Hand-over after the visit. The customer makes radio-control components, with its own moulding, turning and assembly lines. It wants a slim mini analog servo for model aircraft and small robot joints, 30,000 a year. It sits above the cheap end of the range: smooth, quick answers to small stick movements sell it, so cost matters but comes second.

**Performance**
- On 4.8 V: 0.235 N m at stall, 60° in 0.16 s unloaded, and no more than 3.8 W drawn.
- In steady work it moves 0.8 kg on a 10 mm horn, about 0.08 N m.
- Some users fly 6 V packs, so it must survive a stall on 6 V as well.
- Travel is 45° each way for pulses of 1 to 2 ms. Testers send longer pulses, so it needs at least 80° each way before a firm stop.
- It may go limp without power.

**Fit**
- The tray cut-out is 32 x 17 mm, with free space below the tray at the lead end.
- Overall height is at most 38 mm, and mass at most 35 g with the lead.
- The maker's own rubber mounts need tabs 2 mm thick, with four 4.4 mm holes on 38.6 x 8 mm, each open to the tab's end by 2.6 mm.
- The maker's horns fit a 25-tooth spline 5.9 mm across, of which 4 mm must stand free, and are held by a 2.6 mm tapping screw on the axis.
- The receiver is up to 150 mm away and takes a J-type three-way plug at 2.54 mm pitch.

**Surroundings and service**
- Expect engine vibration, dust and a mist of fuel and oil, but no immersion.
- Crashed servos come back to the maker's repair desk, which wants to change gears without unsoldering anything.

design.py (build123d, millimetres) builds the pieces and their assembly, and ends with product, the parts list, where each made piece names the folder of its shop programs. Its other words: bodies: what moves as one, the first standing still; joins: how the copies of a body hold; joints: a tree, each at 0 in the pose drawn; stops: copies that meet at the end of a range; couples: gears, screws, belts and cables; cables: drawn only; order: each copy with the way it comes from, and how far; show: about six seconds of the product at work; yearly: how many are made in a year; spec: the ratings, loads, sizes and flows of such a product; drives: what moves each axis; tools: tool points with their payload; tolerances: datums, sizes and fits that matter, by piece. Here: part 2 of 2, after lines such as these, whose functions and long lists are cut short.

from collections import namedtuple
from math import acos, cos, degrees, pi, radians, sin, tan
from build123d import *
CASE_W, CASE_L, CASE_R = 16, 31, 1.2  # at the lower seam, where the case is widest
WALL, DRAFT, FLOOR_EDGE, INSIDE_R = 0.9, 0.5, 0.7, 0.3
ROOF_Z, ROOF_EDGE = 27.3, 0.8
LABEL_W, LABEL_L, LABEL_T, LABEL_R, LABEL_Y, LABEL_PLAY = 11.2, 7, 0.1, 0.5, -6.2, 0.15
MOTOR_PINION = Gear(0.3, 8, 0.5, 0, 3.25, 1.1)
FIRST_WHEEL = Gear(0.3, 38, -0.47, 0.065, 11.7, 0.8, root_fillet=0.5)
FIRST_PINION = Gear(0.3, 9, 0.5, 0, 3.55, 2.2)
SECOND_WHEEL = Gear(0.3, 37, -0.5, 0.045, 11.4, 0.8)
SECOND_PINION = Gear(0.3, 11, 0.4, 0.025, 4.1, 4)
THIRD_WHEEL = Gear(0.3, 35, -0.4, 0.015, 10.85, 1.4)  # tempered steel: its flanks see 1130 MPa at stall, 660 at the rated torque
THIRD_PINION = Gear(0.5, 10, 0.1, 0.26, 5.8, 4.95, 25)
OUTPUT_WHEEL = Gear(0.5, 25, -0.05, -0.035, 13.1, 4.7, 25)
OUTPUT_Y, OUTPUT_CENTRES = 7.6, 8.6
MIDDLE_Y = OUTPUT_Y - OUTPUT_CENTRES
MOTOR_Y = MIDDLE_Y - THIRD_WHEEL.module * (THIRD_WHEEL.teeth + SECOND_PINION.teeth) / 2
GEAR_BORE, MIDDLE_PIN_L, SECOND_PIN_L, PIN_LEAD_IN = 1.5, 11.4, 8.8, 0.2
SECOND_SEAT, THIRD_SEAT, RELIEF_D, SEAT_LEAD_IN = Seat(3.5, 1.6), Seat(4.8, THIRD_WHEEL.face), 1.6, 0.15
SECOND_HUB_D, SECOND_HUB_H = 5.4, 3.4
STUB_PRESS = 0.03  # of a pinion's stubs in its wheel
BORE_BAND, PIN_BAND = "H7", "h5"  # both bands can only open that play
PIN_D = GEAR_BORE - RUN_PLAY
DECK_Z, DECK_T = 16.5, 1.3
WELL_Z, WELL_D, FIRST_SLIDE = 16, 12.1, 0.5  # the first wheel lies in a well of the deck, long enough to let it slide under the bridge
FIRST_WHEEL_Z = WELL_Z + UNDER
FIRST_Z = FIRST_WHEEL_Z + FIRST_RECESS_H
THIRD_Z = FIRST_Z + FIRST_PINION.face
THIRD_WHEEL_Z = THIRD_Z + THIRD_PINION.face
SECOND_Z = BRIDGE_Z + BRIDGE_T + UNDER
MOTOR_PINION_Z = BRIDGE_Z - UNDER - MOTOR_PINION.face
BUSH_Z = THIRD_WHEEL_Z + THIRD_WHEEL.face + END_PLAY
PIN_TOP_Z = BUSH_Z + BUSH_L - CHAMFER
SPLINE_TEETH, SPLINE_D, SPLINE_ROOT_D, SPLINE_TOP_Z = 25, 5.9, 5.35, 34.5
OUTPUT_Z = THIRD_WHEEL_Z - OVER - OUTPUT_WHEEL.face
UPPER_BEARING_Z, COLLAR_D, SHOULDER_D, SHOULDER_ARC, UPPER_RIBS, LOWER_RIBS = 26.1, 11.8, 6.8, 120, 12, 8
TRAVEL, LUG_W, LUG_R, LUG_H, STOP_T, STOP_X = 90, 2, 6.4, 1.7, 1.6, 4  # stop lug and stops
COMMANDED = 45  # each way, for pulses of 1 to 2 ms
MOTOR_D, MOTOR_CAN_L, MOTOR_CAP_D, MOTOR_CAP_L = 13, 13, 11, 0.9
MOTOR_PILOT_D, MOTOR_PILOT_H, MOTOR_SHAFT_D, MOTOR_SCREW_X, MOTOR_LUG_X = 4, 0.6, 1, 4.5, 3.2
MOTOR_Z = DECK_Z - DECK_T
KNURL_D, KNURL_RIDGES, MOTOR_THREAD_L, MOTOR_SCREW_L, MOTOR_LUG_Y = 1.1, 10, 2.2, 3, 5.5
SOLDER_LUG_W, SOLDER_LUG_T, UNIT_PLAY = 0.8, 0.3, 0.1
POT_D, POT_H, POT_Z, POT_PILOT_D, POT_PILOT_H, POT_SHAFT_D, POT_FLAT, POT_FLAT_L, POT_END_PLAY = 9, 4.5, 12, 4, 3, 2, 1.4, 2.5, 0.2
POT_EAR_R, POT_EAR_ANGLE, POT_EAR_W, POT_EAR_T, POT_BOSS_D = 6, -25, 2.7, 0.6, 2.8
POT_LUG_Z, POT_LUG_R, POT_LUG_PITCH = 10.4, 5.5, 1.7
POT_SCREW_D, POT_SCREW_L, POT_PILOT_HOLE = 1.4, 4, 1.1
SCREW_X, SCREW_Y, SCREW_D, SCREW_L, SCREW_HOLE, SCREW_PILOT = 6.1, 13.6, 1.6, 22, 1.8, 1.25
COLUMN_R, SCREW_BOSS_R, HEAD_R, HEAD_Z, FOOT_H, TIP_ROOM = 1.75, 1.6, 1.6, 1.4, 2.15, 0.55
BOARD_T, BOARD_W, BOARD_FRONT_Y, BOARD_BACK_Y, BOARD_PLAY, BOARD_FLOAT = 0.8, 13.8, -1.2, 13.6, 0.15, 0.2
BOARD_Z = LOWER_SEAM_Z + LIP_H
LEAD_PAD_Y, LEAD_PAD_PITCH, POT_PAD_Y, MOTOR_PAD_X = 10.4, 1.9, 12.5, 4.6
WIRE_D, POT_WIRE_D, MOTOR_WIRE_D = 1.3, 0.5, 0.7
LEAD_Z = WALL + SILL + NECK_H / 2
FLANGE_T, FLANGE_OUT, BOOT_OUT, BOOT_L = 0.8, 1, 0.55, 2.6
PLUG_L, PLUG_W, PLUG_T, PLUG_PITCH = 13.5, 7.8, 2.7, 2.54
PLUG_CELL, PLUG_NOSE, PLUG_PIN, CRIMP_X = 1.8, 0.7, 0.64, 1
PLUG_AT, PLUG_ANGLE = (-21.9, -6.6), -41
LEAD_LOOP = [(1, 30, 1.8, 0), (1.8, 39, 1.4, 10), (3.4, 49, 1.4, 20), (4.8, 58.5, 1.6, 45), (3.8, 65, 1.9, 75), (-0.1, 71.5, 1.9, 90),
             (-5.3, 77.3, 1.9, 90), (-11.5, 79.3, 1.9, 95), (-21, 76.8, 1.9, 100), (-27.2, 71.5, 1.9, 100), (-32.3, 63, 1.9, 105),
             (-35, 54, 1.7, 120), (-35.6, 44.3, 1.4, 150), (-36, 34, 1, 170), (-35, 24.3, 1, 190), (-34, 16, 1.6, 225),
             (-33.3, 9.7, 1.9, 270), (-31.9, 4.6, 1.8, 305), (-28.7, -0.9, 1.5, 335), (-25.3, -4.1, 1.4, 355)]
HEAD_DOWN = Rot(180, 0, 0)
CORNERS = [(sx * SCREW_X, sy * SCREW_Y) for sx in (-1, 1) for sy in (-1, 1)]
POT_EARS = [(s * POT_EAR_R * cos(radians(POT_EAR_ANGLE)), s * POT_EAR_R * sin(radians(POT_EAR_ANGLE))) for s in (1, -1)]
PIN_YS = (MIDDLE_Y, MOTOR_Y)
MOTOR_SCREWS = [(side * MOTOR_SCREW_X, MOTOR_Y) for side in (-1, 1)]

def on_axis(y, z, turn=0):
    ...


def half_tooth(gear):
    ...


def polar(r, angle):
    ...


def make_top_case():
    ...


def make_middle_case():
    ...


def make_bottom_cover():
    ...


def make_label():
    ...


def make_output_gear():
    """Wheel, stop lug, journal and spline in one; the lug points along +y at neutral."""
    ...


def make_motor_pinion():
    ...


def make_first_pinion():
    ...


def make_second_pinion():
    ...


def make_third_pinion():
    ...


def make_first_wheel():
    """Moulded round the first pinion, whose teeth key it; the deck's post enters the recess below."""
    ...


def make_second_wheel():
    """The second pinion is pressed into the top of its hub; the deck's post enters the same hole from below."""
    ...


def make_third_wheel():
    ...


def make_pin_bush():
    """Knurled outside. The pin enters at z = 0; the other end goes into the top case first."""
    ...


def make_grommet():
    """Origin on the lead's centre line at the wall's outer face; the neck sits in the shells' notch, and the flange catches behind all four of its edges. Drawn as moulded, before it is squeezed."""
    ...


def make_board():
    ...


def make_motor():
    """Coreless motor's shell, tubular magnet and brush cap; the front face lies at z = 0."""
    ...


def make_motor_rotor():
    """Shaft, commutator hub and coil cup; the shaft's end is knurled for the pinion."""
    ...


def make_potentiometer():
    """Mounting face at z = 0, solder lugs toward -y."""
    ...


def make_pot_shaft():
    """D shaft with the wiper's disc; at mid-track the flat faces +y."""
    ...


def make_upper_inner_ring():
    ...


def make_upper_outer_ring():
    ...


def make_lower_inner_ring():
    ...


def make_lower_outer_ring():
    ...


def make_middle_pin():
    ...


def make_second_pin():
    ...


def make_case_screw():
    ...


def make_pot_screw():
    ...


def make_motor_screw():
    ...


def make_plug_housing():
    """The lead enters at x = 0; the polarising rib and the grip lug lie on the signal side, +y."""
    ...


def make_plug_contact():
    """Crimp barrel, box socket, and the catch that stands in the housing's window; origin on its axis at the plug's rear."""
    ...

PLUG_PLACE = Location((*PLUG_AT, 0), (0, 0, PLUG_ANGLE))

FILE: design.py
if __name__ == "__main__":
    pin_bush, case_screw, pot_screw, motor_screw, plug_contact = make_pin_bush(), make_case_screw(), make_pot_screw(), make_motor_screw(), make_plug_contact()
    # In the fast stages each wheel points a tooth at a gap of its pinion; the third pinion points a tooth at a gap of the output wheel.
    assembly = Compound(children=[
        Location() * make_middle_case(),  # Middle case-1
        Location() * make_top_case(),  # Top case-1
        Location() * make_bottom_cover(),  # Bottom cover-1
        on_axis(LABEL_Y, ROOF_Z - LABEL_T) * make_label(),  # Label-1
        on_axis(MOTOR_Y, MOTOR_Z) * make_motor(),  # Motor-1
        on_axis(MOTOR_Y, MOTOR_Z) * make_motor_rotor(),  # Motor rotor-1
        on_axis(MOTOR_Y, MOTOR_PINION_Z + MOTOR_PINION.face, 90 + half_tooth(MOTOR_PINION)) * HEAD_DOWN * make_motor_pinion(),  # Motor pinion-1
        on_axis(MIDDLE_Y, FIRST_WHEEL_Z, -90) * make_first_wheel(),  # First wheel-1
        on_axis(MIDDLE_Y, FIRST_Z, -90 + half_tooth(FIRST_PINION)) * make_first_pinion(),  # First pinion-1
        on_axis(MOTOR_Y, SECOND_Z, 90) * make_second_wheel(),  # Second wheel-1
        on_axis(MOTOR_Y, SECOND_Z + SECOND_HUB_H + SECOND_PINION.face, 90 + half_tooth(SECOND_PINION)) * HEAD_DOWN * make_second_pinion(),  # Second pinion-1
        on_axis(MIDDLE_Y, THIRD_WHEEL_Z + THIRD_WHEEL.face, -90) * HEAD_DOWN * make_third_wheel(),  # Third wheel-1
        on_axis(MIDDLE_Y, THIRD_Z, 90) * make_third_pinion(),  # Third pinion-1
        on_axis(OUTPUT_Y, OUTPUT_Z) * make_output_gear(),  # Output gear-1
        on_axis(MIDDLE_Y, PIN_TOP_Z - MIDDLE_PIN_L) * make_middle_pin(),  # Middle pin-1
        on_axis(MOTOR_Y, PIN_TOP_Z - SECOND_PIN_L) * make_second_pin(),  # Second pin-1
        *[on_axis(y, BUSH_Z) * pin_bush for y in PIN_YS],  # Pin bush
        on_axis(OUTPUT_Y, UPPER_BEARING_Z) * make_upper_inner_ring(),  # Upper inner ring-1
        on_axis(OUTPUT_Y, UPPER_BEARING_Z) * make_upper_outer_ring(),  # Upper outer ring-1
        on_axis(OUTPUT_Y, OUTPUT_Z) * make_lower_inner_ring(),  # Lower inner ring-1
        on_axis(OUTPUT_Y, OUTPUT_Z) * make_lower_outer_ring(),  # Lower outer ring-1
        on_axis(OUTPUT_Y, POT_Z) * make_potentiometer(),  # Potentiometer-1
        on_axis(OUTPUT_Y, POT_Z) * make_pot_shaft(),  # Pot shaft-1
        on_axis(0, BOARD_Z) * make_board(),  # Board-1
        on_axis(CASE_L / 2, LEAD_Z) * make_grommet(),  # Grommet-1
        *[Pos(x, y, DECK_Z) * motor_screw for x, y in MOTOR_SCREWS],  # Motor screw
        *[Pos(x, OUTPUT_Y + y, POT_Z - POT_EAR_T) * HEAD_DOWN * pot_screw for x, y in POT_EARS],  # Pot screw
        *[Pos(x, y, HEAD_Z) * HEAD_DOWN * case_screw for x, y in CORNERS],  # Case screw
        PLUG_PLACE * make_plug_housing(),  # Plug housing-1
        *[PLUG_PLACE * Pos(0, k * PLUG_PITCH, PLUG_T / 2) * plug_contact for k in (1, 0, -1)],  # Plug contact
    ])


def lead_wire(k):
    """Way of one wire of the lead, from its pad through the grommet to its contact; k is -1 for signal, 0 for plus, 1 for ground."""
    way = [["case", [k * LEAD_PAD_PITCH, LEAD_PAD_Y, BOARD_Z], [-0.3 * k, 0.7, -0.7]],
           ["case", [k * WIRE_D, CASE_L / 2 - WALL - FLANGE_T, LEAD_Z], [0, 1, 0]],
           ["case", [k * WIRE_D, CASE_L / 2 + BOOT_L, LEAD_Z], [0, 1, 0]]]
    spots = [Vector(0, CASE_L / 2 + BOOT_L, LEAD_Z), *(Vector(*row[:3]) for row in LEAD_LOOP), Vector(*PLUG_AT, PLUG_T / 2)]
    for before, here, after, (*_, twist) in zip(spots, spots[1:], spots[2:], LEAD_LOOP):
        along = (after - before).normalized()
        across = along.cross(Vector(0, 0, 1)).normalized() * cos(radians(twist)) - Vector(0, 0, sin(radians(twist)))
        way.append(["case", list(here + across * (k * WIRE_D)), list(along)])
    heading = [*polar(1, PLUG_ANGLE), 0]
    return way + [["case", list((PLUG_PLACE * Pos(CRIMP_X, -k * PLUG_PITCH, PLUG_T / 2)).position), heading]]


def pot_wire(k):
    """From a lug of the potentiometer, in a loop under it, to the board."""
    x, lug_y, bend = k * POT_LUG_PITCH, OUTPUT_Y - POT_LUG_R, 1.7
    run_z, board_top = POT_LUG_Z - 2 * bend, BOARD_Z + BOARD_T
    return [["case", [x, lug_y, POT_LUG_Z], [0, -1, 0]], ["case", [x, lug_y - bend, POT_LUG_Z - bend], [0, 0, -1]], ["case", [x, lug_y, run_z], [0, 1, 0]],
            ["case", [x, POT_PAD_Y - run_z + board_top, run_z], [0, 1, 0]], ["case", [x, POT_PAD_Y, board_top], [0, 0, -1]]]


def motor_wire(side):
    """From a lug of the motor, along the floor, up to the board."""
    run_z = MOTOR_Z - MOTOR_CAN_L - MOTOR_CAP_L + SOLDER_LUG_T / 2
    return [["case", [side * MOTOR_LUG_X, MOTOR_Y + MOTOR_LUG_Y, run_z], [0, 1, 0]], ["case", [side * MOTOR_PAD_X, LEAD_PAD_Y - BOARD_Z + run_z, run_z], [0, 1, 0]],
            ["case", [side * MOTOR_PAD_X, LEAD_PAD_Y, BOARD_Z], [0, 0, 1]]]


def gear_joint(name, y):
    return {"name": name, "type": "hinge", "on": "case", "moves": name, "at": [0, y, THIRD_Z], "axis": [0, 0, 1]}


def mesh(follows, drive, pinion, wheel, between):
    return {"follows": follows, "drive": drive, "ratio": -wheel.teeth / pinion.teeth, "between": between}


def stub_tolerance(gear, seat):
    """The stubs carry the torque by their press alone, so they are held close about their size."""
    return {"at": [0, 0, gear.face + seat.length / 2], "d": seat.d + STUB_PRESS, "size": "js8"}


def bore_tolerance(gear):
    """The bore in which an idle gear runs on its pin."""
    return {"at": [0, 0, gear.face / 2], "d": GEAR_BORE, "size": BORE_BAND, "ra": 0.8}


def put(copies, way, travel):
    return {"put": copies, "from": [0, 0, way], "travel": travel}


SHELL = {"material": "PA6-GF30", "finish": "#34363f plastic"}
BRASS = {"material": "brass C360", "finish": "brass"}
BRONZE = {"material": "phosphor bronze", "finish": "bronze"}
STEEL = {"material": "alloy steel 42CrMo4", "finish": "steel"}  # as sold, about 30 HRC
MOTOR = "coreless DC motor 13 x 14 mm, 4.8 V, 5.6 ohm, 3.4 mN m/A, 12700 rpm, knurled 1 mm shaft"
POT = f"servo potentiometer 5 kohm linear, 9 mm, 2 mm D shaft with {POT_END_PLAY} mm end play"
PLUG = "J-type servo plug, 3 crimped sockets at 2.54 mm, 3 A"
UPPER, LOWER = "ball bearing MR106-2RS 6x10x3", "ball bearing MR74 4x7x2"

product = {
    "name": "Mini RC servo",
    "yearly": 30000,
    "pieces": {
        "Top case": {"folder": "top_case", **SHELL},
        "Middle case": {"folder": "middle_case", **SHELL},
        "Bottom cover": {"folder": "bottom_cover", **SHELL},
        "Label": {"folder": "label", "material": "PET", "finish": "#a89a86 plastic"},
        "Output gear": {"folder": "output_gear", "material": "acetal (POM)", "finish": "white plastic"},
        "Third wheel": {"folder": "third_wheel", **STEEL},
        "Third pinion": {"folder": "third_pinion", **BRONZE},
        "Second wheel": {"folder": "second_wheel", **STEEL},
        "Second pinion": {"folder": "second_pinion", **STEEL},
        "First wheel": {"folder": "first_wheel", "material": "acetal (POM)", "finish": "white plastic"},
        "First pinion": {"folder": "first_pinion", **STEEL},
        "Motor pinion": {"folder": "motor_pinion", **BRASS},
        "Pin bush": {"folder": "pin_bush", **BRONZE},
        "Grommet": {"folder": "grommet", "material": "rubber NBR", "finish": "black rubber"},
        "Board": {"folder": "board", "material": "FR4", "finish": "green plastic"},
        "Motor": {"bought": MOTOR, "material": "steel", "finish": "nickel", "grams": 10.5,
                  "threads": [{"male": False, "d": SCREW_D, "pitch": 0.35, "from": [side * MOTOR_SCREW_X, 0, 0], "to": [side * MOTOR_SCREW_X, 0, -MOTOR_THREAD_L]} for side in (-1, 1)]},
        "Motor rotor": {"bought": MOTOR, "material": "copper", "finish": "copper", "grams": 1.5},
        "Potentiometer": {"bought": POT, "finish": "#2f5f8f plastic", "grams": 1.3},
        "Pot shaft": {"bought": POT, "material": "brass", "finish": "brass", "grams": 0.5},
        "Upper inner ring": {"bought": UPPER, "material": "steel", "finish": "steel", "grams": 0.24},
        "Upper outer ring": {"bought": UPPER, "material": "steel", "finish": "steel", "grams": 0.54},
        "Lower inner ring": {"bought": LOWER, "material": "steel", "finish": "steel", "grams": 0.08},
        "Lower outer ring": {"bought": LOWER, "material": "steel", "finish": "steel", "grams": 0.17},
        "Middle pin": {"bought": f"hardened and ground steel axle pin, cut to length, {PIN_D:g}x{MIDDLE_PIN_L}, diameter {PIN_BAND}", "material": "hardened shaft steel", "finish": "steel"},
        "Second pin": {"bought": f"hardened and ground steel axle pin, cut to length, {PIN_D:g}x{SECOND_PIN_L}, diameter {PIN_BAND}", "material": "hardened shaft steel", "finish": "steel"},
        "Motor screw": {"bought": f"ISO7045 M{SCREW_D}x{MOTOR_SCREW_L}"},
        "Pot screw": {"bought": f"TAPPING {POT_SCREW_D}x{POT_SCREW_L}"},
        "Case screw": {"bought": f"TAPPING {SCREW_D}x{SCREW_L}"},
        "Plug housing": {"bought": PLUG, "material": "PA6", "finish": "black plastic", "grams": 0.2},
        "Plug contact": {"bought": PLUG, "material": "phosphor bronze", "finish": "gold", "grams": 0.08},
    },
    "bodies": {
        "case": ["Middle case-1"],
        "output": ["Output gear-1", "Upper inner ring-1", "Lower outer ring-1", "Pot shaft-1"],
        "third gear": ["Third pinion-1", "Third wheel-1"],
        "second gear": ["Second pinion-1", "Second wheel-1"],
        "first gear": ["First pinion-1", "First wheel-1"],
        "rotor": ["Motor rotor-1", "Motor pinion-1"],
    },
    "joins": [
        ["Motor pinion-1", "Motor rotor-1", "press"], ["First wheel-1", "First pinion-1", "overmould"],
        ["Second pinion-1", "Second wheel-1", "press"], ["Third pinion-1", "Third wheel-1", "press"],
        ["Middle pin-1", "Middle case-1", "press"], ["Second pin-1", "Middle case-1", "press"],
        ["Pin bush-1", "Top case-1", "press"], ["Pin bush-2", "Top case-1", "press"],
        ["Upper outer ring-1", "Top case-1", "press"], ["Lower outer ring-1", "Output gear-1", "press"],
        ["Pot shaft-1", "Output gear-1", "press"],
        ["Motor screw-1", "Motor-1", "glue"], ["Motor screw-2", "Motor-1", "glue"],  # thread-locker
        ["Label-1", "Top case-1", "glue"],
    ],
    "joints": [
        {**gear_joint("output", OUTPUT_Y), "range": [-TRAVEL, TRAVEL]},  # from stop to stop
        gear_joint("third gear", MIDDLE_Y), gear_joint("second gear", MOTOR_Y), gear_joint("first gear", MIDDLE_Y), gear_joint("rotor", MOTOR_Y),
    ],
    "stops": [{"joint": "output", "at": end, "between": ["Output gear-1", "Top case-1"]} for end in (-TRAVEL, TRAVEL)],
    "couples": [
        mesh("third gear", "output", THIRD_PINION, OUTPUT_WHEEL, ["Third pinion-1", "Output gear-1"]),
        mesh("second gear", "third gear", SECOND_PINION, THIRD_WHEEL, ["Second pinion-1", "Third wheel-1"]),
        mesh("first gear", "second gear", FIRST_PINION, SECOND_WHEEL, ["First pinion-1", "Second wheel-1"]),
        mesh("rotor", "first gear", MOTOR_PINION, FIRST_WHEEL, ["Motor pinion-1", "First wheel-1"]),
    ],
    "tolerances": {
        "First pinion": {"features": [bore_tolerance(FIRST_PINION)]},
        "Second pinion": {"features": [bore_tolerance(SECOND_PINION), stub_tolerance(SECOND_PINION, SECOND_SEAT)]},
        "Third pinion": {"features": [bore_tolerance(THIRD_PINION), stub_tolerance(THIRD_PINION, THIRD_SEAT)]},
    },
    # Stall: 4.8 V at 90% duty over 5.95 ohms (motor, bridge, lead) is 0.73 A, of which 0.04 turn the motor itself; 2.33 mN m x 155 x 0.9 a stage give 0.238 N m, and 0.3 at 6 V without the board's cap.
    # Unloaded: 12700 rpm / 155 and 20 ms of run-up give 0.14 s for 60 degrees.
    "drives": [{"joint": "output", "by": ["Motor-1", "Motor rotor-1"], "rated": 0.08, "peak": 0.235, "speed": 375, "brake": False}],
    # The payload hangs on a horn of 10 mm, which is not fitted; the tool point stands on the spline
    "tools": [{"on": "Output gear-1", "at": [0, OUTPUT_Y, SPLINE_TOP_Z], "payload_kg": 0.8}],
    # Supply: 4.8 V (6 at most) from the receiver, 10 mA at rest and 0.73 A at stall, by the red and black wires to J1; white brings the pulses.
    # The board caps the motor's current at 0.76 A, and cuts it to 0.3 A once a stall has lasted 2 s.
    # Reference: U1's reference output, 1 mA, by the pads RV1 and three thin wires across the potentiometer; the wiper returns to U1. The trimmer RV2 sets neutral.
    # Motor: bridge Q1 to Q4 (4 A), by the pads M1 and two wires. There is no brake, fan or stop button: the drive ceases with the pulses.
    "cables": [
        *[{"d": WIRE_D, "finish": colour, "through": lead_wire(k)} for k, colour in ((-1, "#d8d0bc plastic"), (0, "#b0222e plastic"), (1, "black plastic"))],
        *[{"d": POT_WIRE_D, "finish": colour, "through": pot_wire(k)} for k, colour in ((-1, "red plastic"), (0, "yellow plastic"), (1, "green plastic"))],
        *[{"d": MOTOR_WIRE_D, "finish": colour, "through": motor_wire(side)} for side, colour in ((-1, "orange plastic"), (1, "brown plastic"))],
    ],
    "order": [
        {"put": ["Middle case-1"]},
        put(["Second pin-1"], 1, 12),  # pressed while an anvil stands under the bridge, in the motor's place
        {"group": "motor", "steps": [{"put": ["Motor-1", "Motor rotor-1"]}, put(["Motor pinion-1"], 1, 4)]},
        put(["@motor"], -1, 18),
        put(["Motor screw-1", "Motor screw-2"], 1, 8),
        put(["Potentiometer-1", "Pot shaft-1"], -1, 25),
        put(["Pot screw-1", "Pot screw-2"], -1, 15),
        # Each gear goes in with silicone grease in its bore and on its teeth
        {"group": "first gear", "steps": [{"put": ["First pinion-1"]}, put(["First wheel-1"], 1, 5)]},
        {"put": ["@first gear"], "path": [[0, FIRST_SLIDE, 0], [0, 0, 12]]},
        put(["Middle pin-1"], 1, 12),
        {"group": "second gear", "steps": [{"put": ["Second wheel-1"]}, put(["Second pinion-1"], 1, 6)]},
        put(["@second gear"], 1, 10),
        {"group": "output", "steps": [{"put": ["Output gear-1"]}, put(["Lower inner ring-1", "Lower outer ring-1"], -1, 4)]},
        put(["@output"], 1, 10),  # the potentiometer's flat and the gear's lug both face the cable end
        {"group": "third gear", "steps": [{"put": ["Third wheel-1"]}, put(["Third pinion-1"], -1, 5)]},
        put(["@third gear"], 1, 16),
        {"group": "top", "steps": [{"put": ["Top case-1"]}, put(["Upper inner ring-1", "Upper outer ring-1"], -1, 12), put(["Pin bush-1", "Pin bush-2"], -1, 10)]},
        put(["@top"], 1, 18),
        put(["Board-1"], -1, 5),  # then, at a pulse of 1.5 ms, its trimmer is turned from below until the output stands at neutral, and is lacquered
        put(["Grommet-1"], -1, 5),
        put(["Bottom cover-1"], -1, 8),
        put([f"Case screw-{n}" for n in range(1, 5)], -1, 25),
        put(["Label-1"], 1, 8),
        {"group": "plug", "steps": [{"put": ["Plug housing-1", "Plug contact-1", "Plug contact-2", "Plug contact-3"]}]},
        put(["@plug"], 1, 5),
    ],
    "show": [{"move": {"output": COMMANDED}, "seconds": 0.8}, {"move": {"output": -COMMANDED}, "seconds": 1.2}, {"move": {"output": TRAVEL - 5}, "seconds": 1.4},
             {"move": {"output": 5 - TRAVEL}, "seconds": 1.8}, {"move": {"output": 0}, "seconds": 1}],
    "spec": {"grams": 31, "volts": 4.8, "watts": 3.8, "loads": [{"joint": "output", "newton_metres": 0.3}]},  # the load is the stall torque at 6 V without the board's cap
}
